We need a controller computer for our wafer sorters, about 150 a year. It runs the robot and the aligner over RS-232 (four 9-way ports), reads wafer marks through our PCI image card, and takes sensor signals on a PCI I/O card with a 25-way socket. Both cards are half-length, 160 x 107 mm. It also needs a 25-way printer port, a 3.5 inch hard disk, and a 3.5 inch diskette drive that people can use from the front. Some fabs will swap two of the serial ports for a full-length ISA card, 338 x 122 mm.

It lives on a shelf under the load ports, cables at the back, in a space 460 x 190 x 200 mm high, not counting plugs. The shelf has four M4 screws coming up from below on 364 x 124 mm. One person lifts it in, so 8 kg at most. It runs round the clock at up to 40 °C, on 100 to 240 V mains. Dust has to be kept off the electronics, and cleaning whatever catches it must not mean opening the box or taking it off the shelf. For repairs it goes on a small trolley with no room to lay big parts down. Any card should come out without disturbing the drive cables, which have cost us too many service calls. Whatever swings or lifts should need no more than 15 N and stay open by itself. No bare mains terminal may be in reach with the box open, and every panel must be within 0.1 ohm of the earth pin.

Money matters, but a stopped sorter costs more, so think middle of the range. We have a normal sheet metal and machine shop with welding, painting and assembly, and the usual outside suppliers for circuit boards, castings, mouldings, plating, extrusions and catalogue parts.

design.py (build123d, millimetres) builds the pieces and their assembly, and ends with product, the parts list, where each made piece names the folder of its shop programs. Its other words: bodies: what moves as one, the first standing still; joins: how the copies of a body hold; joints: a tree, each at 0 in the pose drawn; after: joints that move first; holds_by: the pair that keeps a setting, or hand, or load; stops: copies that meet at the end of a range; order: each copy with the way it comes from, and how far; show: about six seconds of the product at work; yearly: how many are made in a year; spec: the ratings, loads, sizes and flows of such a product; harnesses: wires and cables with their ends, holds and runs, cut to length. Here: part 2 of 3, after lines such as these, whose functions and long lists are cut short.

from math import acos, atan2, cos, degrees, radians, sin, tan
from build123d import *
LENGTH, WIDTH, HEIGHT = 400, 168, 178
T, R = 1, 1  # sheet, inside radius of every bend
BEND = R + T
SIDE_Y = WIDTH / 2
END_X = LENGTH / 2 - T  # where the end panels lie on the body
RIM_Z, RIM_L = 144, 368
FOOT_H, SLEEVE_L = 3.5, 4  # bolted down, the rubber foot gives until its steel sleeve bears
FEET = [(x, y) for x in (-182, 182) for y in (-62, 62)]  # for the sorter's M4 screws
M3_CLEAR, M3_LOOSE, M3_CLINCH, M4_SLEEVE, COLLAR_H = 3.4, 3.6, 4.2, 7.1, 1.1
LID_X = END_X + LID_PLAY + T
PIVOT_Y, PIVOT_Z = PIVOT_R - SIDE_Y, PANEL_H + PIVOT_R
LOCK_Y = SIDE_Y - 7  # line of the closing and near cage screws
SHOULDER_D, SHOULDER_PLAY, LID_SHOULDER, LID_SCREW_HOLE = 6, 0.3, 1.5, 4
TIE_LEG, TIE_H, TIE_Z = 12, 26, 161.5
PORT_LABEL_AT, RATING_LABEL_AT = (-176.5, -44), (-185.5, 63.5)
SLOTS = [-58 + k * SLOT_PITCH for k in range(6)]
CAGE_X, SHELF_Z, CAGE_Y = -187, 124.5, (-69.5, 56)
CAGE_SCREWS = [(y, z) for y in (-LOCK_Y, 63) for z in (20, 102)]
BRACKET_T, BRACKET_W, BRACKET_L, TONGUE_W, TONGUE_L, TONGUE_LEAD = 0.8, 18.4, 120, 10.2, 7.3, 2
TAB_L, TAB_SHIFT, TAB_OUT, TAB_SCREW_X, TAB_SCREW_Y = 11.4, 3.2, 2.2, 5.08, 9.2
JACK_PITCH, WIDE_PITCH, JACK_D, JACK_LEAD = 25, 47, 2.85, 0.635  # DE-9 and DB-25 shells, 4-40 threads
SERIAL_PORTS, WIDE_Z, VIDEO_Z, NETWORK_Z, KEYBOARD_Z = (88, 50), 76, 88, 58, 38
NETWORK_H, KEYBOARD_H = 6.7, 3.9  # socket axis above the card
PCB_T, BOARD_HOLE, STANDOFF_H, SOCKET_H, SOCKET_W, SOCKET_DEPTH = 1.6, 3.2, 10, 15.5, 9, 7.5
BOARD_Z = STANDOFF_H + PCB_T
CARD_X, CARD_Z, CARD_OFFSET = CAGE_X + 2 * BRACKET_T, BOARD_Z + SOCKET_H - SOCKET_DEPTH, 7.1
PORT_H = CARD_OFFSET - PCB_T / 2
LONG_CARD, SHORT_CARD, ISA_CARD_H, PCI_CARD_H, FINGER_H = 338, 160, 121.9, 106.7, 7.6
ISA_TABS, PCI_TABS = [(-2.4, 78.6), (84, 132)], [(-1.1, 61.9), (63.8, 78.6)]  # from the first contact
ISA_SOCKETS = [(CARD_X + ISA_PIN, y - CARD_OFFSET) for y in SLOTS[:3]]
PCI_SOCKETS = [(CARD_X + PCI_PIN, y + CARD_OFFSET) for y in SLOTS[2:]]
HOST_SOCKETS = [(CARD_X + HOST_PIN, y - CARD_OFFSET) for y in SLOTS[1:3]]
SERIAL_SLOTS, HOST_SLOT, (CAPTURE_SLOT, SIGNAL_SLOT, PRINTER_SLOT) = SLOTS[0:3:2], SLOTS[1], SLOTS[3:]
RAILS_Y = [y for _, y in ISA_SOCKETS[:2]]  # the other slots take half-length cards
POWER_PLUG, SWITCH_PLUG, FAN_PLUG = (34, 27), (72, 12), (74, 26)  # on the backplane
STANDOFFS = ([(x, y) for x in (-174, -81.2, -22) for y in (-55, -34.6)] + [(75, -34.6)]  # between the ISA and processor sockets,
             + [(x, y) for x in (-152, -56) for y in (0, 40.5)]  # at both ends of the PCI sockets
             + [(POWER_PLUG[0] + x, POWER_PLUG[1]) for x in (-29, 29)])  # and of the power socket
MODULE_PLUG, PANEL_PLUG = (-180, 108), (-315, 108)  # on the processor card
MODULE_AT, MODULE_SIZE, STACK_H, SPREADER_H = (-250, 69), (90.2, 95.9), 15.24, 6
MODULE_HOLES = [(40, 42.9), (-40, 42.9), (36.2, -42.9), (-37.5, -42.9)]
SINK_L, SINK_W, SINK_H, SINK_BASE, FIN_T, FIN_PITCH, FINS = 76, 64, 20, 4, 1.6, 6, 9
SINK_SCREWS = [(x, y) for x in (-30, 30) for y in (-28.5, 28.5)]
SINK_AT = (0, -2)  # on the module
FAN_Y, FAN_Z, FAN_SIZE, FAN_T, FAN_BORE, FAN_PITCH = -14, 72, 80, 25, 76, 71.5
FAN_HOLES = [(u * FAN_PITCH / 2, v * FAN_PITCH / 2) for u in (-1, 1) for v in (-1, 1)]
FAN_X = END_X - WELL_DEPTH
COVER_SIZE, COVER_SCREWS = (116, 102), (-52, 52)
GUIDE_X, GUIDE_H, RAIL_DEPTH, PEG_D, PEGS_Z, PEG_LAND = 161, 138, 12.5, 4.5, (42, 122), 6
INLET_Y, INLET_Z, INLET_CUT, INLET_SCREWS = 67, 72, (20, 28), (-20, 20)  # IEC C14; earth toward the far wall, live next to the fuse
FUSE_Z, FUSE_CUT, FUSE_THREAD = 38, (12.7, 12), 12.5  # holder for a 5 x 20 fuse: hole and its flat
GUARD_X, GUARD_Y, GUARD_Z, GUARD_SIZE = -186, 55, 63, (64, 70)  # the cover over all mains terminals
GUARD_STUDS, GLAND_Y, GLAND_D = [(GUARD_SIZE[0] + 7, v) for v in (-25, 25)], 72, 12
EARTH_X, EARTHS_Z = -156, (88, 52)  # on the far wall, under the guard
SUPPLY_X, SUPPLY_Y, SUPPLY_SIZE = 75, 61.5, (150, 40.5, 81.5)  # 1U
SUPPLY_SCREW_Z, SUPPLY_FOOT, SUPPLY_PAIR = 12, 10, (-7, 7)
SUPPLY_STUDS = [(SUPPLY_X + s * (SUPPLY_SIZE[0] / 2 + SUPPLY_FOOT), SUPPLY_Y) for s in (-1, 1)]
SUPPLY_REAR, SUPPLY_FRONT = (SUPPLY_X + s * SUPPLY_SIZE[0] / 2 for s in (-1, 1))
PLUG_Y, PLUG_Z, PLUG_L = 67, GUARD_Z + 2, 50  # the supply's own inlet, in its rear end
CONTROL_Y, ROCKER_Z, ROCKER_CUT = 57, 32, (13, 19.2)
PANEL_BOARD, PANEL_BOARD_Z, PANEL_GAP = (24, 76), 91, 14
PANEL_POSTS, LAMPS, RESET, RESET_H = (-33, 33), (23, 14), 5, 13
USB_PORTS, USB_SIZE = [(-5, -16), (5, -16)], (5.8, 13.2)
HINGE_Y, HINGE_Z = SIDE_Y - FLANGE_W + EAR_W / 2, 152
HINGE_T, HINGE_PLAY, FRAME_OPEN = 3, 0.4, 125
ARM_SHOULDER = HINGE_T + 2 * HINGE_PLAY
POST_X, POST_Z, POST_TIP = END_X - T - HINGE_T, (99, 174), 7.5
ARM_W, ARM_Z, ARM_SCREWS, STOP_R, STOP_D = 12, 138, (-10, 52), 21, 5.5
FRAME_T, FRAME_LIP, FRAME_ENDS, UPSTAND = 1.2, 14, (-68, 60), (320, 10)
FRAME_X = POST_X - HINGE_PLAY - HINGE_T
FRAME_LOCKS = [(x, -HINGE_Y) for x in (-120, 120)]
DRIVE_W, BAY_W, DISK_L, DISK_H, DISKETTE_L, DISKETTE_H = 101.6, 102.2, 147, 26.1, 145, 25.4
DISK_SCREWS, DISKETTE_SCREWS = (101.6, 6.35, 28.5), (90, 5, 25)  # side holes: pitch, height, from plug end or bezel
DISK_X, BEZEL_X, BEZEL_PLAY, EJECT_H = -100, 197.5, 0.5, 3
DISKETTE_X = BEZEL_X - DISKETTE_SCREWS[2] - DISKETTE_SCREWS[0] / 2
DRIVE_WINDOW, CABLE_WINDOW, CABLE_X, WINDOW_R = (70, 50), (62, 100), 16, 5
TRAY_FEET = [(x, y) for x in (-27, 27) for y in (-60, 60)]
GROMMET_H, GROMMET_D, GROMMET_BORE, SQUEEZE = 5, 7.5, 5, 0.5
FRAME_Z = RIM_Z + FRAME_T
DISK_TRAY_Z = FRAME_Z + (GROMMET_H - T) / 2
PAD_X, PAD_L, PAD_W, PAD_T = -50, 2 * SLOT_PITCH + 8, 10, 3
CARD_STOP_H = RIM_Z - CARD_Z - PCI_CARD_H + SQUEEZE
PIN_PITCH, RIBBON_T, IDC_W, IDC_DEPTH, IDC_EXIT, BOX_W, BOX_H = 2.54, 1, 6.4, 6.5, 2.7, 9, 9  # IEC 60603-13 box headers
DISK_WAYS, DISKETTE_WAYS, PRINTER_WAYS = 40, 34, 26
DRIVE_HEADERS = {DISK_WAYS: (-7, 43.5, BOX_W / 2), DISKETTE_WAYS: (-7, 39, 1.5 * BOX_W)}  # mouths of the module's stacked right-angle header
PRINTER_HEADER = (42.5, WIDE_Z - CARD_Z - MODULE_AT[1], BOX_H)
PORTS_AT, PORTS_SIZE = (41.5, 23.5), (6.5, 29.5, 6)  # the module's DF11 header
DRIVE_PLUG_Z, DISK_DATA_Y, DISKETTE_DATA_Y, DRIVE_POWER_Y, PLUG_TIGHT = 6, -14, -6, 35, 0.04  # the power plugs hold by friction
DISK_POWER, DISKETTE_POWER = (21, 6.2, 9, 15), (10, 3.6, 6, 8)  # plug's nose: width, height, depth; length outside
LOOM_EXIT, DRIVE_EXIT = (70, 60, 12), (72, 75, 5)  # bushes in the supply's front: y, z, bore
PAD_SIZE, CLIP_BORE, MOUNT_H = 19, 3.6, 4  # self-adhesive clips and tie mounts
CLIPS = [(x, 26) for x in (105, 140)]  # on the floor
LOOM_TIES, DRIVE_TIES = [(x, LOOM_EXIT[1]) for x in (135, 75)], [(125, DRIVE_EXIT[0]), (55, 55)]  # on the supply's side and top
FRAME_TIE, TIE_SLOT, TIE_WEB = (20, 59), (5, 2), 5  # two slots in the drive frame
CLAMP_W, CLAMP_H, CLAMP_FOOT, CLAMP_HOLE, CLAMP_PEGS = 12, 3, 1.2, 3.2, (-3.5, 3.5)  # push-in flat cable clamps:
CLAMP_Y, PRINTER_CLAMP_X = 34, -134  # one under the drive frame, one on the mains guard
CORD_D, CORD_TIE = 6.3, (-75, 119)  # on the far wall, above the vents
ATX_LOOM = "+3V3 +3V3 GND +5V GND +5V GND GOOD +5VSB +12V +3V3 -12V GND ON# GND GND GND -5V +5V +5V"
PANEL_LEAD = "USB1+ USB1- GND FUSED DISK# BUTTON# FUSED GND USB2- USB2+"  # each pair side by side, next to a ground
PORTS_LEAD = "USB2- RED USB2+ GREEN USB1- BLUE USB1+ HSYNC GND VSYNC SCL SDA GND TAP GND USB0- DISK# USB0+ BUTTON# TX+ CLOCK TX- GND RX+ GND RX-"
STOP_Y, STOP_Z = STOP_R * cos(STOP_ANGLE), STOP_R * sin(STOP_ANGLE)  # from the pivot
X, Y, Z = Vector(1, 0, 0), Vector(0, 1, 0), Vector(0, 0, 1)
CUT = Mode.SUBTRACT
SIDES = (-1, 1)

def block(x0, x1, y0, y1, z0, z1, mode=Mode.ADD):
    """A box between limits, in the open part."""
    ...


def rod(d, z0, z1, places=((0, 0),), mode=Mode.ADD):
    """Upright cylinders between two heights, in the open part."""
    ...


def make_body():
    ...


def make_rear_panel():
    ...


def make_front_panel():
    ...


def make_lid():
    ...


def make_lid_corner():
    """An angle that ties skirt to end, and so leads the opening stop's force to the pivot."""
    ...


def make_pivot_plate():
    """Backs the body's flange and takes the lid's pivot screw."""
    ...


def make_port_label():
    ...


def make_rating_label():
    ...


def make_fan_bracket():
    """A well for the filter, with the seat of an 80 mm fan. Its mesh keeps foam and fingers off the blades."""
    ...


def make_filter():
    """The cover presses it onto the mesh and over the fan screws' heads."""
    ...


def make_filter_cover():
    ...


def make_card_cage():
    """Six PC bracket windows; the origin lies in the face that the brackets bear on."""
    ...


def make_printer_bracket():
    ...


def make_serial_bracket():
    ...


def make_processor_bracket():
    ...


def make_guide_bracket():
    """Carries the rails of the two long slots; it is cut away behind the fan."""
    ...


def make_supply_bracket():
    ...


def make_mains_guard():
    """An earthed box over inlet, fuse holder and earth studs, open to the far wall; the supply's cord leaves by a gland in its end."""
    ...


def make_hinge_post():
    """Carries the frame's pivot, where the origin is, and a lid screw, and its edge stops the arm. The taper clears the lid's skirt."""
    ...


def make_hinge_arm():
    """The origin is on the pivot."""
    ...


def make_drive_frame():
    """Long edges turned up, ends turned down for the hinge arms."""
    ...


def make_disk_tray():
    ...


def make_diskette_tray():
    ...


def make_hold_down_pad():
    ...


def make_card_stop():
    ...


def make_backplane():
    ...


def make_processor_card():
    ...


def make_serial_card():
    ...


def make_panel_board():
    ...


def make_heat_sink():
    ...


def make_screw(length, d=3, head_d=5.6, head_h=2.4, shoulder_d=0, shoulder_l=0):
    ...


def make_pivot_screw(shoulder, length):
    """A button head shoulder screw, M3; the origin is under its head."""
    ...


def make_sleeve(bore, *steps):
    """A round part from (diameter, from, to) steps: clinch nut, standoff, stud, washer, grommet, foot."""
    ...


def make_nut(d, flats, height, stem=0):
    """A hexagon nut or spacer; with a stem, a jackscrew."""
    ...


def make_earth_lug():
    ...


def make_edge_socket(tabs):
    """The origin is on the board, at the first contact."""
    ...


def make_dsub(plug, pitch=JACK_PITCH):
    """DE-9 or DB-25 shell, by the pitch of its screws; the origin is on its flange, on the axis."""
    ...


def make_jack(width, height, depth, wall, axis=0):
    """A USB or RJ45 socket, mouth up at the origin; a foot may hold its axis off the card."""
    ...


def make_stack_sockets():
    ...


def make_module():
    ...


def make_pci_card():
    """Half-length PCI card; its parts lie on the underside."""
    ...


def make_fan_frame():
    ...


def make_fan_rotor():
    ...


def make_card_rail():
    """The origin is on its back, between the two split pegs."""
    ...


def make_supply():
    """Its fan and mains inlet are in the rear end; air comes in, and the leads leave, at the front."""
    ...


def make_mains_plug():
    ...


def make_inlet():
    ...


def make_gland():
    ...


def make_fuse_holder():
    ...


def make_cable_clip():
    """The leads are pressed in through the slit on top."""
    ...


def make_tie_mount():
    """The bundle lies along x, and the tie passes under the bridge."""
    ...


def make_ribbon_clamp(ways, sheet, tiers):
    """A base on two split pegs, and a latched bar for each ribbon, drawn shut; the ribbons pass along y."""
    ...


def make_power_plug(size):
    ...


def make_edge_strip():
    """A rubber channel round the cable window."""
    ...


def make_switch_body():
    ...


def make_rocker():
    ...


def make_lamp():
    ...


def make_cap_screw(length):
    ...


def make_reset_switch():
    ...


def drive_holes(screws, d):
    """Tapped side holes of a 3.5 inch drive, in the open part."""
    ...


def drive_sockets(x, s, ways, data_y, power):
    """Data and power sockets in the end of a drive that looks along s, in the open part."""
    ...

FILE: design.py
def make_disk():
    back = DISK_SCREWS[0] / 2 + DISK_SCREWS[2]
    with BuildPart() as disk:
        block(back - DISK_L, back, -DRIVE_W / 2, DRIVE_W / 2, 0, DISK_H - 1)
        rod(92, 0, DISK_H, [(back - DISK_L + DRIVE_W / 2, 0)])
        drive_sockets(back, 1, DISK_WAYS, DISK_DATA_Y, DISK_POWER)
        drive_holes(DISK_SCREWS, 3.5)
    return disk.part


def make_diskette_drive():
    face = BEZEL_X - DISKETTE_X
    with BuildPart() as drive:
        block(face - DISKETTE_L, face, -DRIVE_W / 2, DRIVE_W / 2, 0, DISKETTE_H)
        block(face - 95, face, -45.5, 45.5, 14, 18, CUT)
        block(face - 3, face, -17, 17, 10, 22, CUT)
        block(face, face + EJECT_H, 24, 37, 4, 9)
        drive_sockets(face - DISKETTE_L, -1, DISKETTE_WAYS, DISKETTE_DATA_Y, DISKETTE_POWER)
        drive_holes(DISKETTE_SCREWS, 3)
    return drive.part


# ---- Places

HOST_Y = HOST_SLOT - PORT_H  # the processor card's parts side
MODULE_X, MODULE_Y, MODULE_Z = CARD_X - MODULE_AT[0], HOST_Y + STACK_H + PCB_T, CARD_Z + MODULE_AT[1]
RIBBON_X = MODULE_X - DRIVE_HEADERS[DISK_WAYS][0]
DISK_BACK, DISK_PLUG_Z = DISK_X + DISK_SCREWS[0] / 2 + DISK_SCREWS[2], DISK_TRAY_Z + BEND + DRIVE_PLUG_Z
DISKETTE_BACK, DISKETTE_PLUG_Z = BEZEL_X - DISKETTE_L, FRAME_Z + BEND + DRIVE_PLUG_Z
SUPPLY_SIDE, SUPPLY_TOP = SUPPLY_Y - SUPPLY_SIZE[1] / 2, T + SUPPLY_SIZE[2]


def point(x, y, z):
    return [x, y, z + FOOT_H]


def at(x=0, y=0, z=0, facing=Z):
    """A place in the case. Pieces that face an end stand upright."""
    return Location(Plane(point(x, y, z), facing.X * Y if facing.X else X, facing))


def card_at(y):
    """An ISA card in the slot at y; a PCI card lies on the slot's other side."""
    return Location(Plane(point(CARD_X, y - CARD_OFFSET - PCB_T / 2, CARD_Z), -X, Y))


if __name__ == "__main__":
    screw5, screw6, screw8 = make_screw(5), make_screw(6), make_screw(8)
    clinch = make_sleeve(3, (M3_CLINCH, -0.9, 0), (6.3, 0, 1.5))
    dsub_plug, dsub_socket, jackscrew = make_dsub(True), make_dsub(False), make_nut(JACK_D, 4.75, 4.8, stem=5)
    usb, lamp = make_jack(*USB_SIZE, PANEL_GAP, 0.4), make_lamp()
    pci_stack, isa_stack = make_stack_sockets()
    supply_bracket, rail = make_supply_bracket(), make_card_rail()
    stud, toothed_washer, nut = make_sleeve(0, (3, 0, 8)), make_sleeve(3.2, (6, 0, 0.5)), make_nut(3, 5.5, 2.4)
    serial_card, serial_bracket, pci_card = make_serial_card(), make_serial_bracket(), make_pci_card()
    wide_bracket, wide_socket = make_printer_bracket(), make_dsub(False, WIDE_PITCH)
    isa_socket, pci_socket = make_edge_socket(ISA_TABS), make_edge_socket(PCI_TABS)
    grommet = make_sleeve(GROMMET_BORE, (11, 0, 2), (GROMMET_D, 2, 3), (11, 3, GROMMET_H))
    supply_ends = [at(SUPPLY_X + s * SUPPLY_SIZE[0] / 2, SUPPLY_Y, T) * Rot(Z=90 - 90 * s) for s in SIDES]
    fan, rocker = at(FAN_X - FAN_T, FAN_Y, FAN_Z, X), at(LENGTH / 2, CONTROL_Y, ROCKER_Z, X)
    earths = [at(EARTH_X, SIDE_Y, z, -Y) for z in EARTHS_Z]
    guard_studs = [at(GUARD_X + u, SIDE_Y, GUARD_Z + v, -Y) for u, v in GUARD_STUDS]
    tie_mounts = [at(x, SUPPLY_SIDE, z, -Y) for x, z in LOOM_TIES] + [at(x, y, SUPPLY_TOP) for x, y in DRIVE_TIES]
    tie_mounts.append(at(CORD_TIE[0], SIDE_Y - T, CORD_TIE[1], -Y))
    gland = at(GUARD_X + GUARD_SIZE[0], GLAND_Y, GUARD_Z, X) * Rot(Z=90)
    controls = at(LENGTH / 2 - PANEL_GAP, CONTROL_Y, PANEL_BOARD_Z, X)
    stack = card_at(HOST_SLOT) * Pos(*MODULE_AT, PCB_T)
    sink = stack * Pos(*SINK_AT, STACK_H + PCB_T + SPREADER_H)
    port_x = CAGE_X + BRACKET_T
    serial_ports = [(y, z) for y in SERIAL_SLOTS for z in SERIAL_PORTS]
    camera_ports = [(CAPTURE_SLOT, z) for z in SERIAL_PORTS]
    jacks = [(y, z + s * JACK_PITCH / 2) for y, z in serial_ports + camera_ports + [(HOST_SLOT, VIDEO_Z)] for s in SIDES]
    jacks += [(y, WIDE_Z + s * WIDE_PITCH / 2) for y in (SIGNAL_SLOT, PRINTER_SLOT) for s in SIDES]
    assembly = Compound(children=[
        at() * make_body(),  # Body-1
        at(-LENGTH / 2, facing=X) * make_rear_panel(),  # Rear panel-1
        at(END_X, facing=X) * make_front_panel(),  # Front panel-1
        at(z=HEIGHT) * make_lid(),  # Lid-1
        *[at(s * (LID_X - T), T - SIDE_Y, TIE_Z, Y) * Rot(Z=90 + 90 * s) * make_lid_corner() for s in SIDES],  # Lid corner
        *[at(s * (POST_X + HINGE_T / 2), PIVOT_Y, PIVOT_Z, X) * make_pivot_plate() for s in SIDES],  # Pivot plate
        *[at(s * (END_X + LID_SHOULDER), PIVOT_Y, PIVOT_Z, s * X) * make_pivot_screw(LID_SHOULDER, T + HINGE_T) for s in SIDES],  # Lid pivot screw
        *[at(s * LID_X, LOCK_Y, PIVOT_Z, s * X) * screw5 for s in SIDES],  # Lid screw
        at(*PORT_LABEL_AT, HEIGHT) * make_port_label(),  # Port label-1
        at(*RATING_LABEL_AT, HEIGHT) * make_rating_label(),  # Rating label-1
        *[at(x, y) * make_sleeve(8, (16, -FOOT_H, 0)) for x, y in FEET],  # Foot
        *[at(x, y, T, -Z) * make_sleeve(4, (M4_SLEEVE, 0, SLEEVE_L)) for x, y in FEET],  # Mounting sleeve
        at(FAN_X, FAN_Y, FAN_Z, X) * make_fan_bracket(),  # Fan bracket-1
        fan * make_fan_frame(),  # Fan-1
        fan * make_fan_rotor(),  # Fan rotor-1
        *[fan * Pos(u, v, FAN_T + T) * make_screw(10, 5, 8, 2) for u, v in FAN_HOLES],  # Fan screw
        at(FAN_X + T, FAN_Y, FAN_Z, X) * make_filter(),  # Filter-1
        at(LENGTH / 2, FAN_Y, FAN_Z, X) * make_filter_cover(),  # Filter cover-1
        *[at(LENGTH / 2 + T, FAN_Y + u, FAN_Z, X) * screw6 for u in COVER_SCREWS],  # Cover screw
        *[at(END_X, FAN_Y + u, FAN_Z, -X) * clinch for u in COVER_SCREWS],  # Cover nut
        at(GUIDE_X, facing=X) * make_guide_bracket(),  # Guide bracket-1
        *[at(GUIDE_X, y, sum(PEGS_Z) / 2, X) * rail for y in RAILS_Y],  # Card rail
        at(CAGE_X, facing=X) * make_card_cage(),  # Card cage-1
        *[at(-LENGTH / 2, y, z, -X) * toothed_washer for y, z in CAGE_SCREWS],  # Cage washer
        *[at(-LENGTH / 2 - 0.5, y, z, -X) * screw6 for y, z in CAGE_SCREWS],  # Cage screw
        *[at(-END_X + (2 * T if y < 0 else T), y, z, X) * clinch for y, z in CAGE_SCREWS],  # Cage nut
        at(-LENGTH / 2, INLET_Y, INLET_Z, -X) * Rot(Z=180) * make_inlet(),  # Mains inlet-1
        *[at(-LENGTH / 2 - 3, INLET_Y, INLET_Z + z, -X) * screw8 for z in INLET_SCREWS],  # Inlet screw
        *[at(-END_X, INLET_Y, INLET_Z + z, X) * clinch for z in INLET_SCREWS],  # Inlet nut
        at(-LENGTH / 2, INLET_Y, FUSE_Z, -X) * make_fuse_holder(),  # Fuse holder-1
        at(-END_X, INLET_Y, FUSE_Z, X) * make_nut(FUSE_THREAD, 15, 3),  # Fuse nut-1
        *[at(x, y, T) * make_cable_clip() for x, y in CLIPS],  # Cable clip
        *[earth * make_sleeve(0, (4, 0, 10)) for earth in earths],  # Earth stud
        *[earth * Pos(Z=T) * make_sleeve(4.3, (8, 0, 1)) for earth in earths],  # Earth washer
        *[earth * Location((0, 0, T + 1), angle) * make_earth_lug() for earth, angle in zip(earths, (90, 0))],  # Earth terminal
        *[earth * Pos(Z=T + 1.8) * make_nut(4, 7, 3.2) for earth in earths],  # Earth nut
        at(GUARD_X, GUARD_Y, GUARD_Z, Y) * make_mains_guard(),  # Mains guard-1
        at(PRINTER_CLAMP_X, GUARD_Y, WIDE_Z, -Y) * Rot(Z=90) * make_ribbon_clamp(PRINTER_WAYS, T, 1),  # Printer clamp-1
        *[place * stud for place in guard_studs],  # Guard stud
        *[place * Pos(Z=2 * T) * toothed_washer for place in guard_studs],  # Guard washer
        *[place * Pos(Z=2 * T + 0.5) * nut for place in guard_studs],  # Guard nut
        gland * make_gland(),  # Cord gland-1
        gland * Pos(Z=-T - 5) * make_nut(GLAND_D, 17, 5),  # Gland nut-1
        at(SUPPLY_REAR, PLUG_Y, PLUG_Z, -X) * make_mains_plug(),  # Supply plug-1
        rocker * make_switch_body(),  # Power switch-1
        rocker * make_rocker(),  # Power rocker-1
        at(SUPPLY_X, SUPPLY_Y, T) * make_supply(),  # Power supply-1
        *[end * supply_bracket for end in supply_ends],  # Supply bracket
        *[end * Location((T, y, SUPPLY_SCREW_Z), (0, 90, 0)) * screw6 for end in supply_ends for y in SUPPLY_PAIR],  # Supply screw
        *[place * make_tie_mount() for place in tie_mounts],  # Tie mount
        *[at(x, y) * stud for x, y in SUPPLY_STUDS],  # Supply stud
        *[at(x, y, 2 * T) * toothed_washer for x, y in SUPPLY_STUDS],  # Supply washer
        *[at(x, y, 2 * T + 0.5) * nut for x, y in SUPPLY_STUDS],  # Supply nut
        *[controls * Location((0, v, PANEL_GAP), (180, 0, 0)) * make_sleeve(3, (M3_CLINCH, 0, PANEL_GAP)) for v in PANEL_POSTS],  # Panel standoff
        controls * Pos(Z=-PCB_T) * make_panel_board(),  # Panel board-1
        *[controls * Location((0, v, -PCB_T), (180, 0, 0)) * screw6 for v in PANEL_POSTS],  # Panel screw
        controls * Pos(Y=LAMPS[0]) * lamp,  # Power lamp-1
        controls * Pos(Y=LAMPS[1]) * lamp,  # Disk lamp-1
        controls * Pos(Y=RESET) * make_reset_switch(),  # Reset switch-1
        controls * Pos(Y=RESET) * make_sleeve(0, (3.5, 2, RESET_H)),  # Reset button-1
        *[controls * Pos(u, v, PANEL_GAP) * usb for u, v in USB_PORTS],  # USB socket
        *[at(x, y) * make_sleeve(3, (M3_CLINCH, 0, STANDOFF_H)) for x, y in STANDOFFS],  # Standoff
        at(z=STANDOFF_H) * make_backplane(),  # Backplane-1
        *[at(x, y, BOARD_Z) * screw6 for x, y in STANDOFFS],  # Backplane screw
        *[at(x, y, BOARD_Z) * isa_socket for x, y in ISA_SOCKETS],  # ISA socket
        *[at(x, y, BOARD_Z) * pci_socket for x, y in PCI_SOCKETS + HOST_SOCKETS],  # PCI socket
        card_at(HOST_SLOT) * make_processor_card(),  # Processor card-1
        at(CAGE_X, HOST_SLOT, SHELF_Z, X) * make_processor_bracket(),  # Processor bracket-1
        at(port_x, HOST_SLOT, VIDEO_Z, -X) * dsub_socket,  # Video socket-1
        at(port_x, HOST_SLOT - PORT_H + NETWORK_H, NETWORK_Z, -X) * make_jack(2 * NETWORK_H, 16, 21, 1.5),  # Network socket-1
        at(port_x, HOST_SLOT - PORT_H + KEYBOARD_H, KEYBOARD_Z, -X) * make_jack(*USB_SIZE, 14, 0.4, KEYBOARD_H),  # Keyboard socket-1
        stack * isa_stack,  # ISA stack socket-1
        stack * pci_stack,  # PCI stack socket-1
        *[stack * Pos(u, v) * make_nut(3, 4.75, STACK_H) for u, v in MODULE_HOLES],  # Module spacer
        *[stack * Location((u, v, -PCB_T), (180, 0, 0)) * screw6 for u, v in MODULE_HOLES],  # Spacer screw
        stack * Pos(Z=STACK_H) * make_module(),  # Processor module-1
        *[stack * Pos(u, v, STACK_H + PCB_T) * screw6 for u, v in MODULE_HOLES],  # Module screw
        sink * make_heat_sink(),  # Heat sink-1
        *[sink * Pos(u, v, SINK_BASE) * screw8 for u, v in SINK_SCREWS],  # Sink screw
        *[card_at(y) * serial_card for y in SERIAL_SLOTS],  # Serial card
        *[at(CAGE_X, y, SHELF_Z, X) * serial_bracket for y in SERIAL_SLOTS],  # Serial bracket
        *[at(port_x, y, z, -X) * dsub_plug for y, z in serial_ports],  # Serial plug
        card_at(CAPTURE_SLOT + 2 * CARD_OFFSET) * pci_card,  # Capture card-1
        at(CAGE_X, CAPTURE_SLOT, SHELF_Z, X) * serial_bracket,  # Capture bracket-1
        *[at(port_x, y, z, -X) * dsub_socket for y, z in camera_ports],  # Camera socket
        card_at(SIGNAL_SLOT + 2 * CARD_OFFSET) * pci_card,  # Signal card-1
        at(CAGE_X, SIGNAL_SLOT, SHELF_Z, X) * wide_bracket,  # Signal bracket-1
        at(port_x, SIGNAL_SLOT, WIDE_Z, -X) * wide_socket,  # Signal socket-1
        at(CAGE_X, PRINTER_SLOT, SHELF_Z, X) * wide_bracket,  # Printer bracket-1
        at(port_x, PRINTER_SLOT, WIDE_Z, -X) * wide_socket,  # Printer socket-1
        *[at(CAGE_X, y, z, -X) * jackscrew for y, z in jacks],  # Jackscrew
        *[at(CAGE_X - TAB_SCREW_X, y + TAB_SCREW_Y, SHELF_Z + BRACKET_T) * screw5 for y in SLOTS],  # Bracket screw
        at(z=RIM_Z) * make_drive_frame(),  # Drive frame-1
        *[at(s * (POST_X + HINGE_T / 2), HINGE_Y, HINGE_Z, X) * make_hinge_post() for s in SIDES],  # Hinge post
        *[at(s * (FRAME_X + HINGE_T / 2), HINGE_Y, HINGE_Z, X) * make_hinge_arm() for s in SIDES],  # Hinge arm
        *[at(s * (POST_X - ARM_SHOULDER), HINGE_Y, HINGE_Z, -s * X) * make_pivot_screw(ARM_SHOULDER, HINGE_T) for s in SIDES],  # Frame pivot screw
        *[at(s * (FRAME_X + HINGE_T), HINGE_Y + STOP_Y, HINGE_Z + STOP_Z, s * X) * make_cap_screw(4) for s in SIDES],  # Stop screw
        *[at(s * (FRAME_X + HINGE_T), y, ARM_Z, s * X) * screw6 for s in SIDES for y in ARM_SCREWS],  # Arm screw
        *[at(s * (FRAME_X - FRAME_T), y, ARM_Z, -s * X) * clinch for s in SIDES for y in ARM_SCREWS],  # Arm nut
        at(CABLE_X, 0, RIM_Z) * make_edge_strip(),  # Edge strip-1
        at(RIBBON_X, CLAMP_Y, RIM_Z, -Z) * make_ribbon_clamp(DISK_WAYS, FRAME_T, 2),  # Ribbon clamp-1
        *[at(x, y, RIM_Z - T, -Z) * clinch for x, y in FRAME_LOCKS],  # Lock nut
        *[at(x, y, FRAME_Z) * screw6 for x, y in FRAME_LOCKS],  # Lock screw
        *[at(x + u, v, RIM_Z, -Z) * clinch for x in (DISK_X, DISKETTE_X) for u, v in TRAY_FEET],  # Tray nut
        at(PAD_X, ISA_SOCKETS[1][1], RIM_Z - PAD_T) * make_hold_down_pad(),  # Hold-down pad-1
        at(PAD_X - PAD_W / 2, PCI_SOCKETS[2][1], RIM_Z - CARD_STOP_H / 2, X) * make_card_stop(),  # Card stop-1
        at(DISK_X, 0, DISK_TRAY_Z) * make_disk_tray(),  # Disk tray-1
        *[at(DISK_X + u, v, FRAME_Z) * grommet for u, v in TRAY_FEET],  # Grommet
        *[at(DISK_X + u, v, FRAME_Z + GROMMET_H - SQUEEZE) * make_screw(8.5, 3, 10, 2, GROMMET_BORE, GROMMET_H - SQUEEZE) for u, v in TRAY_FEET],  # Grommet screw
        at(DISK_X, 0, DISK_TRAY_Z + BEND) * make_disk(),  # Hard disk-1
        *[at(DISK_X + e * DISK_SCREWS[0] / 2, s * (BAY_W / 2 + T), DISK_TRAY_Z + BEND + DISK_SCREWS[1], s * Y) * make_screw(5, 3.5, 6.8) for s in SIDES for e in SIDES],  # Disk screw
        at(DISKETTE_X, 0, FRAME_Z) * make_diskette_tray(),  # Diskette tray-1
        *[at(DISKETTE_X + u, v, FRAME_Z + T) * screw5 for u, v in TRAY_FEET],  # Tray screw
        at(DISKETTE_X, 0, FRAME_Z + BEND) * make_diskette_drive(),  # Diskette drive-1
        *[at(DISKETTE_X + e * DISKETTE_SCREWS[0] / 2, s * (BAY_W / 2 + T), FRAME_Z + BEND + DISKETTE_SCREWS[1], s * Y) * screw5 for s in SIDES for e in SIDES],  # Diskette screw
        at(DISK_BACK, DRIVE_POWER_Y, DISK_PLUG_Z, X) * make_power_plug(DISK_POWER),  # Disk plug-1
        at(DISKETTE_BACK, DRIVE_POWER_Y, DISKETTE_PLUG_Z, -X) * make_power_plug(DISKETTE_POWER),  # Diskette plug-1
    ])


# ---- Wiring

TAB_X, FUSE_X, SWITCH_X, TAB_PITCH = 32 - LENGTH / 2, 36 - LENGTH / 2, LENGTH / 2 - 18, 7  # tips of the tabs
GLAND_X, RIBBON_LEG = GUARD_X + GUARD_SIZE[0], 12  # a ribbon runs so far straight before it is bent
ATA = ("RESET# GND " + " ".join(f"DD{7 - k} DD{8 + k}" for k in range(8))
       + " GND KEY DMARQ GND DIOW# GND DIOR# GND IORDY CSEL DMACK# GND INTRQ IOCS16# DA1 PDIAG# DA0 DA2 CS0# CS1# DASP# GND")
FDD = " ".join(f"GND {net}" for net in "DENSEL SPARE DRATE INDEX# MOTA# SELB# SELA# MOTB# DIR# STEP# WDATA# WGATE# TRK0# WPT# RDATA# SIDE# CHANGE#".split())
LPT = "STROBE# AUTOFD# PD0 ERROR# PD1 INIT# PD2 SELIN# PD3 GND PD4 GND PD5 GND PD6 GND PD7 GND ACK# GND BUSY GND PAPER GND SELECT"
ATX_WIRES = {"+3V3": ("AWG18 orange", 1), "+5V": ("AWG18 red", 1.5), "+12V": ("AWG18 yellow", 2.4), "GND": ("AWG18 black", 1.7), "-12V": ("AWG22 blue", 0.1),
             "-5V": ("AWG22 white", 0.1), "+5VSB": ("AWG22 violet", 0), "GOOD": ("AWG22 grey", 0.01), "ON#": ("AWG22 green", 0.01)}  # amps in each wire
DRIVE_WIRES = [("+12V", "yellow", 0.4, 0), ("GND", "black", 0.4, 0), ("GND", "black", 0.5, 0.3), ("+5V", "red", 0.5, 0.3)]  # amps of disk and diskette drive


def end(on, by, place, out, row=None, **more):
    return {"on": on, "by": by, "at": point(*place), "out": list(out), **({"row": list(row)} if row else {}), **more}


def hold(how, copy, place, along, **more):
    return {how: copy, "at": point(*place), "along": list(along), **more}


def run(*via, **more):
    """Ends and holds by name, free lengths, and the places that the fitter leads it through."""
    return {"via": [point(*stop) if isinstance(stop, tuple) else stop for stop in via], **more}


def module_end(by, mouth, out, row, **more):
    u, v, height = mouth
    return end("Processor module-1", by, (MODULE_X - u, MODULE_Y + height, MODULE_Z + v), out, row, **more)


def supply_end(y, z, pitch, *rows):
    """Wires that come out of a bush."""
    grid = [place.position for place in GridLocations(pitch, pitch, *rows)]
    return end("Power supply-1", "lead", (SUPPLY_FRONT, y, z), X, pins={str(k): point(SUPPLY_FRONT, y + p.X, z + p.Y) for k, p in enumerate(grid, 1)})


def ribbon(nets, start, finish, amps={}, pins=range(1, 41)):
    """AWG28, with a red edge at pin 1. pins are those of the start, core by core."""
    cores = [[net, str(pin), str(k), "grey" if k > 1 else "red", amps.get(net, 0.02)] for k, (net, pin) in enumerate(zip(nets.split(), pins), 1)]
    return [{"kind": f"ribbon {len(cores)}-way", "from": start, "to": finish, "cores": cores}]


def mains_links():
    """Live from inlet to fuse, and the inlet's earth to a stud of its own."""
    live, earth = INLET_Z - TAB_PITCH, EARTHS_Z[0]
    return [{"name": "Live link", "after": "Earth nut-1",
             "ends": {"inlet": end("Mains inlet-1", "spade 6.3", (TAB_X, INLET_Y, live), X, Y),
                      "fuse": end("Fuse holder-1", "spade 4.8", (FUSE_X, INLET_Y, FUSE_Z + TAB_PITCH / 2), X, Y)},
             "runs": [run("inlet", 40, (FUSE_X + 22, INLET_Y - 3, (live + FUSE_Z) / 2), "fuse")],
             "wires": [["L", "inlet.1", "fuse.1", "0.75 mm2 brown", 2.5]]},
            {"name": "Earth link", "after": "Earth terminal-1",
             "ends": {"inlet": end("Mains inlet-1", "spade 6.3", (TAB_X, INLET_Y, INLET_Z), X, Y),
                      "stud": end("Earth stud-1", "ring M4", (EARTH_X + 9, SIDE_Y - 4, earth), X, -Y, drawn="Earth terminal-1")},
             "runs": [run("inlet", 45, (EARTH_X + 22, INLET_Y + 7, (INLET_Z + earth) / 2), "stud")],
             "wires": [["PE", "inlet.1", "stud.1", "1 mm2 green-yellow"]]}]

def mains_cord():
    """Its loop lets the plug come out, and the guard slide back along it. The earth core is the longest, and so the last to tear."""
    (x, top), r = CORD_TIE, (CORD_TIE[1] - GUARD_Z) / 2
    y = SIDE_Y - T - MOUNT_H - CORD_D / 2
    return {"name": "Mains cord", "after": "Earth terminal-2",
            "ends": {"plug": end("Power supply-1", "C13", (SUPPLY_REAR - PLUG_L, PLUG_Y, PLUG_Z), -X, drawn="Supply plug-1", after="Supply plug-1"),
                     "strip": {"by": "strip", "at": point(GLAND_X - 10, GLAND_Y, GUARD_Z), "along": list(-X)},
                     "fuse": end("Fuse holder-1", "spade 4.8", (FUSE_X, INLET_Y, FUSE_Z - TAB_PITCH / 2), X, Y, fitted_in_place=True),
                     "inlet": end("Mains inlet-1", "spade 6.3", (TAB_X, INLET_Y, INLET_Z + TAB_PITCH), X, Y, fitted_in_place=True),
                     "stud": end("Earth stud-2", "ring M4", (EARTH_X, SIDE_Y - 4, EARTHS_Z[1] - 9), -Z, -Y, drawn="Earth terminal-2", fitted_in_place=True)},
            "holds": {"gland": hold("by", "Cord gland-1", (GLAND_X + 18, GLAND_Y, GUARD_Z), -X, after="@guard"),
                      "tie": hold("tie", "Tie mount-5", (x, y, top), X, after="Supply plug-1")},
            "runs": [run("plug", 114, (x, PLUG_Y - 2, PLUG_Z), (x - r, PLUG_Y, top - r), "tie",
                         119, (x + r, y, top - r), (x, GLAND_Y + 2, GUARD_Z), "gland", 28, "strip"),
                     run("strip", 42, (GLAND_X - 16, GLAND_Y - 1, FUSE_Z + 6), "fuse"), run("strip", 36, (GLAND_X - 22, INLET_Y - 4, INLET_Z), "inlet"),
                     run("strip", 62, (EARTH_X + 10, GLAND_Y + 3, EARTHS_Z[1] + 4), (EARTH_X + 15, SIDE_Y - 5, FUSE_Z + 3), (EARTH_X + 8, SIDE_Y - 4, FUSE_Z - 4), "stud")],
            "cables": [{"kind": "3x0.75 mains cable H05VV-F", "d": CORD_D, "from": "plug", "to": "strip",
                        "cores": [["L fused", "L", "1", "brown", 2.5], ["N", "N", "2", "blue", 2.5], ["PE", "PE", "3", "green-yellow", 0]]}],
            "wires": [["L fused", "strip.1", "fuse.1", "0.75 mm2 brown", 2.5], ["N", "strip.2", "inlet.1", "0.75 mm2 blue", 2.5],
                      ["PE", "strip.3", "stud.1", "0.75 mm2 green-yellow"]]}


def main_loom():
    """The supply's own 20 wires, tied along its side, above its air intake."""
    y, z, d = LOOM_EXIT
    lane = SUPPLY_SIDE - MOUNT_H - d / 2
    return {"name": "ATX loom", "after": "Supply nut-1",
            "ends": {"supply": supply_end(y, z, 2, 4, 5), "board": {"board": "Backplane-1", "ref": "J1"}},
            "holds": {f"tie{k}": hold("tie", f"Tie mount-{k}", (x, lane, z), -X) for k, (x, z) in enumerate(LOOM_TIES, 1)},
            "runs": [run("supply", 80, (SUPPLY_FRONT + 22, (y + lane) / 2, z), "tie1", 60, "tie2", 60, "board", cover="ties")],
            "wires": [[net, f"supply.{k}", f"board.{k}", *ATX_WIRES[net]] for k, net in enumerate(ATX_LOOM.split(), 1)]}


def drive_lead():
    """The supply's own lead. It is sleeved where it follows the frame, and goes on from the disk's plug to the diskette drive's."""
    (y, z, d), (tie_x, tie_y) = DRIVE_EXIT, FRAME_TIE
    top = SUPPLY_TOP + MOUNT_H + d / 2
    return {"name": "Drive power", "after": "Supply nut-1",
            "ends": {"supply": supply_end(y, z, 2, 2, 2),
                     "disk": end("Hard disk-1", "Mate-N-Lok 4", (DISK_BACK + DISK_POWER[3], DRIVE_POWER_Y, DISK_PLUG_Z), X, -Y,
                                 drawn="Disk plug-1", pitch=5.08, after="Disk plug-1"),
                     "diskette": end("Diskette drive-1", "EI 4", (DISKETTE_BACK - DISKETTE_POWER[3], DRIVE_POWER_Y, DISKETTE_PLUG_Z), -X, Y,
                                     drawn="Diskette plug-1", pitch=2.5, after="Diskette plug-1")},
            "holds": {**{f"tie{k}": hold("tie", f"Tie mount-{k}", (*place, top), -X) for k, place in enumerate(DRIVE_TIES, 3)},
                      "frame": hold("tie", "Drive frame-1", (tie_x, tie_y, RIM_Z - 1 - d / 2), -Y, after="Disk plug-1")},
            "runs": [run("supply", 60, (SUPPLY_FRONT + 12, y, z + 9), "tie3"),
                     run("tie3", 73, "tie4", 110, (tie_x - 8, tie_y, top + 8), (tie_x - 5, tie_y + 14, RIM_Z - 22), "frame", cover="braid"),
                     run("frame", 50, (tie_x - 3, DRIVE_POWER_Y + 6, RIM_Z + 2), "disk"),
                     run("disk", 62, (CABLE_X + 4, DRIVE_POWER_Y, DISK_PLUG_Z + 10), "diskette")],
            "wires": [wire for k, (net, colour, disk, diskette) in enumerate(DRIVE_WIRES, 1) for wire in (
                [net, f"supply.{k}", f"disk.{k}", f"AWG20 {colour}", disk + diskette], [net, f"disk.{k}", f"diskette.{5 - k}", f"AWG22 {colour}", diskette])]}


def floor_leads():
    """The fan's own lead and the rocker's share two clips. The rocker switches the supply's enable line, not the mains."""
    (x, y), z, tabs = CLIPS[0], T + MOUNT_H, ("lower", "upper")
    return {"name": "Fan and switch leads", "after": "Backplane screw-1",
            "ends": {"fan": end("Fan-1", "lead", (FAN_X - FAN_T + 2, FAN_Y, FAN_Z - FAN_SIZE / 2), -Z, Y, pitch=1.5),
                     **{tab: end("Power switch-1", "spade 4.8", (SWITCH_X, CONTROL_Y, ROCKER_Z + s * TAB_PITCH / 2), -X, Y) for tab, s in zip(tabs, SIDES)},
                     "enable": {"board": "Backplane-1", "ref": "J2"}, "header": {"board": "Backplane-1", "ref": "J12"}},
            "holds": {f"clip{k}": hold("by", f"Cable clip-{k}", (*place, z), -X) for k, place in enumerate(CLIPS, 1)},
            "runs": [run("fan", 72, (FAN_X - FAN_T, y - 18, z + 4), "clip2"), *[run(tab, 65, (SUPPLY_FRONT + 10, y + 12, z + 10), "clip2") for tab in tabs],
                     run("clip2", 35, "clip1"),
                     run("clip1", 65, (x - 22, SWITCH_PLUG[1] + 3, BOARD_Z + 22), "enable"), run("clip1", 60, (x - 22, y, BOARD_Z + 22), "header")],
            "wires": [["GND", "fan.1", "header.1", "AWG24 black", 0.35], ["+12V", "fan.2", "header.2", "AWG24 red", 0.35],
                      ["ON#", "upper.1", "enable.1", "AWG22 white", 0.01], ["GND", "lower.1", "enable.2", "AWG22 black", 0.01]]}


def drive_ribbon(name, drive, nets, socket, s, tier, lengths):
    """Over its plug and down through the window, folded square under the frame, and from the clamp in a loop that unrolls as the frame opens."""
    (x, y, z), level, r, ways = socket, RIM_Z - CLAMP_FOOT - (tier - 0.5) * CLAMP_H, 24 - 5 * tier, len(nets.split())
    fold = [(x + IDC_EXIT * s, y, z + RIBBON_LEG), (x + RIBBON_LEG * s, y, z + RIBBON_LEG), (x + RIBBON_LEG * s, y, level), (RIBBON_X, y, level)]
    loop = [(RIBBON_X, CLAMP_Y + CLAMP_W + r, level - r), (RIBBON_X, CLAMP_Y + CLAMP_W, level - 2 * r), (RIBBON_X, 20, 102 + 10 * tier)]
    return {"name": name, "after": "Supply plug-1",
            "ends": {"drive": end(drive, f"IDC {ways}", socket, s * X, -Y, exit=list(Z), after="Tray screw-1"),
                     "module": module_end(f"IDC {ways}", DRIVE_HEADERS[ways], Z, -X, exit=list(Y))},
            "holds": {"clamp": hold("by", "Ribbon clamp-1", (RIBBON_X, CLAMP_Y, level), Y, row=list(-X), after="Tray screw-1")},
            "runs": [run("drive", lengths[0], *fold, "clamp", dressed=True), run("clamp", lengths[1], *loop, "module")],
            "cables": ribbon(nets, "drive", "module")}


def printer_ribbon():
    """On edge along the empty slot, and across beyond the cards' ends, so that they lift out past it."""
    back, x, y, across = CAGE_X + BRACKET_T + 13, PRINTER_CLAMP_X, GUARD_Y - CLAMP_FOOT - CLAMP_H / 2, CARD_X + SHORT_CARD + RIBBON_LEG
    bends = [(u, v, WIDE_Z) for u, v in ((back + RIBBON_LEG, PRINTER_SLOT), (x - RIBBON_LEG, y), (x + RIBBON_LEG, y), (x + 30, PRINTER_SLOT),
                                        (across, PRINTER_SLOT), (across, MODULE_Y + BOX_H + IDC_EXIT))]
    return {"name": "Printer ribbon", "after": "@printer",
            "ends": {"socket": end("Printer socket-1", "lead", (back, PRINTER_SLOT, WIDE_Z), X, Z, pitch=PIN_PITCH / 2),
                     "module": module_end(f"IDC {PRINTER_WAYS}", PRINTER_HEADER, Y, Z, exit=list(-X))},
            "holds": {"clamp": hold("by", "Printer clamp-1", (x, y, WIDE_Z), X, row=list(Z))},
            "runs": [run("socket", 41, *bends[:2], "clamp", 211, *bends[2:], "module", dressed=True)],
            "cables": ribbon(LPT, "socket", "module", pins=[1 + k // 2 + 13 * (k % 2) for k in range(25)])}


def panel_ribbon():
    """Flat above the air stream, folded once, and down behind the panel board."""
    x, z, off = CARD_X - PANEL_PLUG[0], CARD_Z + PANEL_PLUG[1] - RIBBON_LEG, BOX_H + IDC_EXIT
    return {"name": "Panel ribbon", "after": "Supply plug-1",
            "ends": {"card": {"board": "Processor card-1", "ref": "J9", "exit": list(-Z)}, "panel": {"board": "Panel board-1", "ref": "J1", "exit": list(Z)}},
            "runs": [run("card", 165, (x, HOST_Y + off, z), (x, CONTROL_Y, z), (LENGTH / 2 - PANEL_GAP - PCB_T - off, CONTROL_Y, z), "panel", dressed=True)],
            "cables": ribbon(PANEL_LEAD, "card", "panel", {"FUSED": 0.55, "GND": 0.55})}


def ports_lead():
    """Video, network and USB from the module to its card."""
    u, v = PORTS_AT
    kinds = {"RED": "red", "GREEN": "green", "BLUE": "blue", "GND": "black", "+": "twisted pair orange", "-": "twisted pair white"}
    return {"name": "Ports lead", "after": "Sink screw-1",
            "ends": {"module": module_end("DF11 2x13", (u, v, PORTS_SIZE[2]), Y, -Z), "card": {"board": "Processor card-1", "ref": "J8"}},
            "runs": [run("module", 80, (MODULE_X - u - 14, MODULE_Y + 30, MODULE_Z + v + 8), "card")],
            "wires": [[net, f"module.{k}", f"card.{k}", f"AWG28 {kinds.get(net, kinds.get(net[-1], 'grey'))}", 0.05] for k, net in enumerate(PORTS_LEAD.split(), 1)]}


HARNESSES = [*mains_links(), mains_cord(), floor_leads(), ports_lead(), printer_ribbon(), main_loom(), drive_lead(), panel_ribbon(),
             drive_ribbon("Diskette ribbon", "Diskette drive-1", FDD, (DISKETTE_BACK, DISKETTE_DATA_Y, DISKETTE_PLUG_Z), -1, 1, (109, 163)),
             drive_ribbon("Disk ribbon", "Hard disk-1", ATA, (DISK_BACK, DISK_DATA_Y, DISK_PLUG_Z), 1, 2, (172, 135))]


# ---- The product

def copies(name, last=1, first=1):
    return [f"{name}-{k}" for k in range(first, last + 1)]


def made(name, material, finish, **more):
    return {name: {"folder": name.lower().replace(" ", "_").replace("-", "_"), "material": material, "finish": finish, **more}}


def bought(name, sold_as, finish="zinc steel", **more):
    return {name: {"bought": sold_as, "finish": finish, **more}}


def thread(male, d, pitch, start, end):
    return {"male": male, "d": d, "pitch": pitch, "from": list(start), "to": list(end)}


def side_threads(screws, d, pitch):
    return [thread(False, d, pitch, (e * screws[0] / 2, s * DRIVE_W / 2, screws[1]), (e * screws[0] / 2, s * (DRIVE_W / 2 - 6), screws[1]))
            for s in SIDES for e in SIDES]


def put(names, way, travel=30):
    return {"put": names, "from": list(way), "travel": travel}


def lead_in(names, *moves):
    return {"put": names, "path": [list(move) for move in moves]}


def at_ends(name, way=1, travel=12, each=1):
    return [put(copies(name, k * each, (k - 1) * each + 1), way * s * X, travel) for k, s in enumerate(SIDES, 1)]


def screw_joint(name, body, place, axis):
    return {"name": name, "type": "screw", "on": body, "moves": name, "at": place, "axis": list(axis), "pitch": 0.5, "range": [0, 4680], "comes_out": True}


def jack_threads(pitch=JACK_PITCH):
    return [thread(False, JACK_D, JACK_LEAD, (0, s * pitch / 2, 0), (0, s * pitch / 2, -6)) for s in SIDES]


def pivot_screw(name, shoulder, length, finish):
    return bought(name, f"button head shoulder screw M3 x {length}, shoulder {SHOULDER_D} x {shoulder:g}, with locking patch", finish,
                  threads=[thread(True, 3, 0.5, (0, 0, -shoulder), (0, 0, -shoulder - length))])


def joined(how, base, *groups):
    return [[name, base, how] for group in groups for name in group]


PAINT, PAINTED, GALVANISED, PLATE = "#c4c8c6 paint", "steel DC01", "galvanised steel DX51D", "mild steel S235"
CAPTURE, SIGNAL = "PCI image capture card, two cameras, 5 V 4 W", "PCI isolated digital I/O card, 25-way socket, 5 V 2 W"
FAN = "fan 80 x 80 x 25, 12 V 4 W, 25 l/s, 90 Pa"
ROCKER, TACT = "snap-in rocker switch 250 V 6 A", "tactile switch 6 x 6 x 13"
CARD_WAY = (9 * Z, 6 * X, 170 * Z)  # out of the socket, ports out of their window, then up
FLOOR_POSTS, WALL_STUDS = copies("Standoff", len(STANDOFFS)) + copies("Supply stud", 2), copies("Earth stud", 2) + copies("Guard stud", 2)
LID_SCREWS, LOCK_SCREWS = ["rear lid screw", "front lid screw"], ["rear lock screw", "front lock screw"]
LID_FREE, FRAME_FREE = dict.fromkeys(LID_SCREWS, 4680), dict.fromkeys(LOCK_SCREWS, 4680)

product = {
    "name": "Wafer sorter controller computer",
    "yearly": 150,
    "pieces": {
        **made("Body", PAINTED, PAINT), **made("Rear panel", PAINTED, PAINT), **made("Front panel", PAINTED, PAINT),
        **made("Lid", PAINTED, PAINT), **made("Lid corner", PAINTED, PAINT), **made("Pivot plate", PLATE, PAINT),
        **made("Hinge post", PLATE, PAINT), **made("Hinge arm", PLATE, "zinc steel"),
        **made("Port label", "PET", "white plastic"), **made("Rating label", "PET", "white plastic"),
        **made("Fan bracket", PAINTED, PAINT), **made("Guide bracket", PAINTED, PAINT),
        **made("Filter", "foam", "dark grey foam"), **made("Filter cover", PAINTED, PAINT),
        **made("Card cage", GALVANISED, "zinc steel"), **made("Supply bracket", GALVANISED, "zinc steel"),
        **made("Drive frame", GALVANISED, "zinc steel"), **made("Disk tray", GALVANISED, "zinc steel"),
        **made("Diskette tray", GALVANISED, "zinc steel"), **made("Mains guard", GALVANISED, "zinc steel"),
        **made("Hold-down pad", "rubber EPDM", "black rubber"), **made("Card stop", "rubber EPDM", "black rubber"),
        **made("Processor bracket", PAINTED, "nickel"), **made("Serial bracket", PAINTED, "nickel"), **made("Printer bracket", PAINTED, "nickel"),
        **made("Backplane", "FR4", "green plastic"), **made("Processor card", "FR4", "green plastic"),
        **made("Serial card", "FR4", "green plastic"), **made("Panel board", "FR4", "green plastic"),
        **made("Heat sink", "aluminium 6063-T6", "black anodised aluminium"),
        **{f"{use} screw": {"bought": "ISO7045 M3x5"} for use in ("Lid", "Bracket", "Tray", "Diskette")},
        **{f"{use} screw": {"bought": "ISO7045 M3x6"} for use in ("Arm", "Cover", "Cage", "Supply", "Panel", "Backplane", "Spacer", "Module", "Lock")},
        **{f"{use} screw": {"bought": "ISO7045 M3x8"} for use in ("Inlet", "Sink")},
        **{f"{use} nut": {"bought": "CLINCH M3"} for use in ("Cover", "Cage", "Inlet", "Arm", "Lock", "Tray")},
        **bought("Mounting sleeve", "STANDOFF M4x4"), **bought("Standoff", "STANDOFF M3x10"), **bought("Panel standoff", "STANDOFF M3x14"),
        **{f"{use} stud": {"bought": "STUD M3x8"} for use in ("Supply", "Guard")},
        **{f"{use} nut": {"bought": "ISO4032 M3"} for use in ("Supply", "Guard")},
        **{f"{use} washer": {"bought": "toothed lock washer 3.2", "finish": "zinc steel"} for use in ("Supply", "Guard", "Cage")},  # they bite through the coat
        **pivot_screw("Lid pivot screw", LID_SHOULDER, T + HINGE_T, PAINT), **pivot_screw("Frame pivot screw", ARM_SHOULDER, HINGE_T, "zinc steel"),
        **bought("Stop screw", "ISO4762 M3x4"),
        **bought("Earth stud", "STUD M4x10"), **bought("Earth nut", "ISO4032 M4"), **bought("Earth washer", "toothed lock washer 4.3"),
        **bought("Earth terminal", "crimp ring terminal M4", "tin", material="copper"),
        **bought("Fan screw", "self-tapping fan screw 5 x 10", threads=[thread(True, 5, -1.6, (0, 0, 0), (0, 0, -10))]),
        **bought("Foot", "self-adhesive rubber ring 16 x 8 x 3.5", "black rubber", material="rubber"),
        **bought("Edge strip", "rubber edge channel for 1.2 mm sheet", "black rubber", material="rubber EPDM"),
        **bought("Cable clip", "self-adhesive cable clip 19 x 19, for 3.5 mm", "white plastic", material="PA6"),
        **bought("Tie mount", "self-adhesive cable tie mount 19 x 19", "white plastic", material="PA6"),
        **bought("Ribbon clamp", "push-in latching flat cable clamp, for two 40-way ribbons", "white plastic", material="PA6"),
        **bought("Printer clamp", "push-in latching flat cable clamp, 26-way", "white plastic", material="PA6"),
        **bought("Disk plug", "drive power plug, Mate-N-Lok 4-way at 5.08, on the supply's lead", "white plastic", material="PA6"),
        **bought("Diskette plug", "drive power plug, EI 4-way at 2.5, on the supply's lead", "white plastic", material="PA6"),
        **bought("Grommet screw", "shoulder screw M3, shoulder 5 x 4.5", threads=[thread(True, 3, 0.5, (0, 0, SQUEEZE - GROMMET_H), (0, 0, -8.5))]),
        **bought("Disk screw", "pan head screw 6-32 x 5", threads=[thread(True, 3.5, 0.794, (0, 0, 0), (0, 0, -5))]),
        **bought("Jackscrew", "D-sub jackscrew 4-40", "nickel", threads=[thread(True, JACK_D, JACK_LEAD, (0, 0, 0), (0, 0, -5))]),
        **bought("Module spacer", "hexagon spacer M3 x 15.24", "brass", threads=[thread(False, 3, 0.5, (0, 0, 0), (0, 0, STACK_H))]),
        **bought("Grommet", "damping grommet 7.5 x 5", "black rubber", material="rubber"),
        **bought("Card rail", "snap-in card guide 104", "black plastic", material="PA6"),
        **bought("Fan", FAN, "black plastic", material="PBT-GF30", grams=60), **bought("Fan rotor", FAN, "black plastic", material="PBT-GF30", grams=25),
        **bought("Mains inlet", "IEC C14 inlet 250 V 10 A", "black plastic", material="PA6", grams=12),
        **bought("Fuse holder", "panel fuse holder 5 x 20 with fuse T3.15 A 250 V", "black plastic", material="PA6", grams=8,
                 threads=[thread(True, FUSE_THREAD, 1, (0, 0, 0), (0, 0, -12))]),
        **bought("Fuse nut", "fuse holder nut M12.5 x 1", "black plastic", material="PA6", threads=[thread(False, FUSE_THREAD, 1, (0, 0, 0), (0, 0, 3))]),
        **bought("Cord gland", "GLAND M12", "black plastic", material="PA6"),
        **bought("Gland nut", "gland lock nut M12 x 1.5", "black plastic", material="PA6", threads=[thread(False, GLAND_D, 1.5, (0, 0, 0), (0, 0, 5))]),
        **bought("Supply plug", "IEC C13 plug moulded on a three-core cord, 250 V 10 A", "black plastic", material="PVC", grams=30),
        **bought("Power switch", ROCKER, "black plastic", material="PA6"), **bought("Power rocker", ROCKER, "black plastic", material="PA6"),
        **bought("Reset switch", TACT, "black plastic", material="PA6"), **bought("Reset button", TACT, "black plastic", material="PA6"),
        **bought("Power lamp", "LED 3 mm green on a spacer", "green plastic", material="PC"),
        **bought("Disk lamp", "LED 3 mm red on a spacer", "red plastic", material="PC"),
        **bought("USB socket", "USB-A socket, upright", "nickel", grams=2), **bought("Keyboard socket", "USB-A socket, right angle", "nickel", grams=2),
        **bought("Network socket", "shielded RJ45 socket with 1500 V transformers, right angle", "nickel", grams=6),
        **bought("Video socket", "D-sub HD-15 socket, right angle", "nickel", grams=8, threads=jack_threads()),
        **bought("Serial plug", "D-sub DE-9 plug, right angle", "nickel", grams=8, threads=jack_threads()),
        **bought("ISA socket", "ISA edge socket, 98 contacts", "black plastic", material="PBT-GF30"),
        **bought("PCI socket", "PCI edge socket 5 V, 120 contacts", "white plastic", material="PBT-GF30"),
        **bought("ISA stack socket", "PC/104 socket, 104 contacts", "black plastic", material="PBT-GF30"),
        **bought("PCI stack socket", "PC/104-Plus socket, 120 contacts", "black plastic", material="PBT-GF30"),
        **bought("Processor module", "PC/104-Plus processor module with memory and heat spreader, 5 V 10 W", "green plastic", grams=190,
                 threads=[thread(False, 3, 0.5, (SINK_AT[0] + u, SINK_AT[1] + v, PCB_T + SPREADER_H), (SINK_AT[0] + u, SINK_AT[1] + v, PCB_T)) for u, v in SINK_SCREWS]),
        **bought("Capture card", CAPTURE, "green plastic", grams=90), **bought("Capture bracket", CAPTURE, "nickel", grams=12),
        **bought("Camera socket", CAPTURE, "nickel", grams=8, threads=jack_threads()),
        **bought("Signal card", SIGNAL, "green plastic", grams=80), **bought("Signal bracket", SIGNAL, "nickel", grams=12),
        **bought("Signal socket", SIGNAL, "nickel", grams=14, threads=jack_threads(WIDE_PITCH)),
        **bought("Printer socket", "D-sub DB-25 socket pressed on a ribbon cable", "nickel", grams=12, threads=jack_threads(WIDE_PITCH)),
        **bought("Power supply", "enclosed 1U ATX power supply with fan and C14 inlet, 100-240 V 180 W", grams=800,
                 threads=[thread(False, 3, 0.5, (s * SUPPLY_SIZE[0] / 2, y, SUPPLY_SCREW_Z), (s * (SUPPLY_SIZE[0] / 2 - 7), y, SUPPLY_SCREW_Z)) for s in SIDES for y in SUPPLY_PAIR]),
        **bought("Hard disk", "hard disk 3.5 inch, 5 and 12 V 7 W", "aluminium", grams=550, threads=side_threads(DISK_SCREWS, 3.5, 0.794)),
        **bought("Diskette drive", "diskette drive 3.5 inch, 5 V 1.5 W", "#d8d4c4 plastic", grams=350, threads=side_threads(DISKETTE_SCREWS, 3, 0.5)),
    },
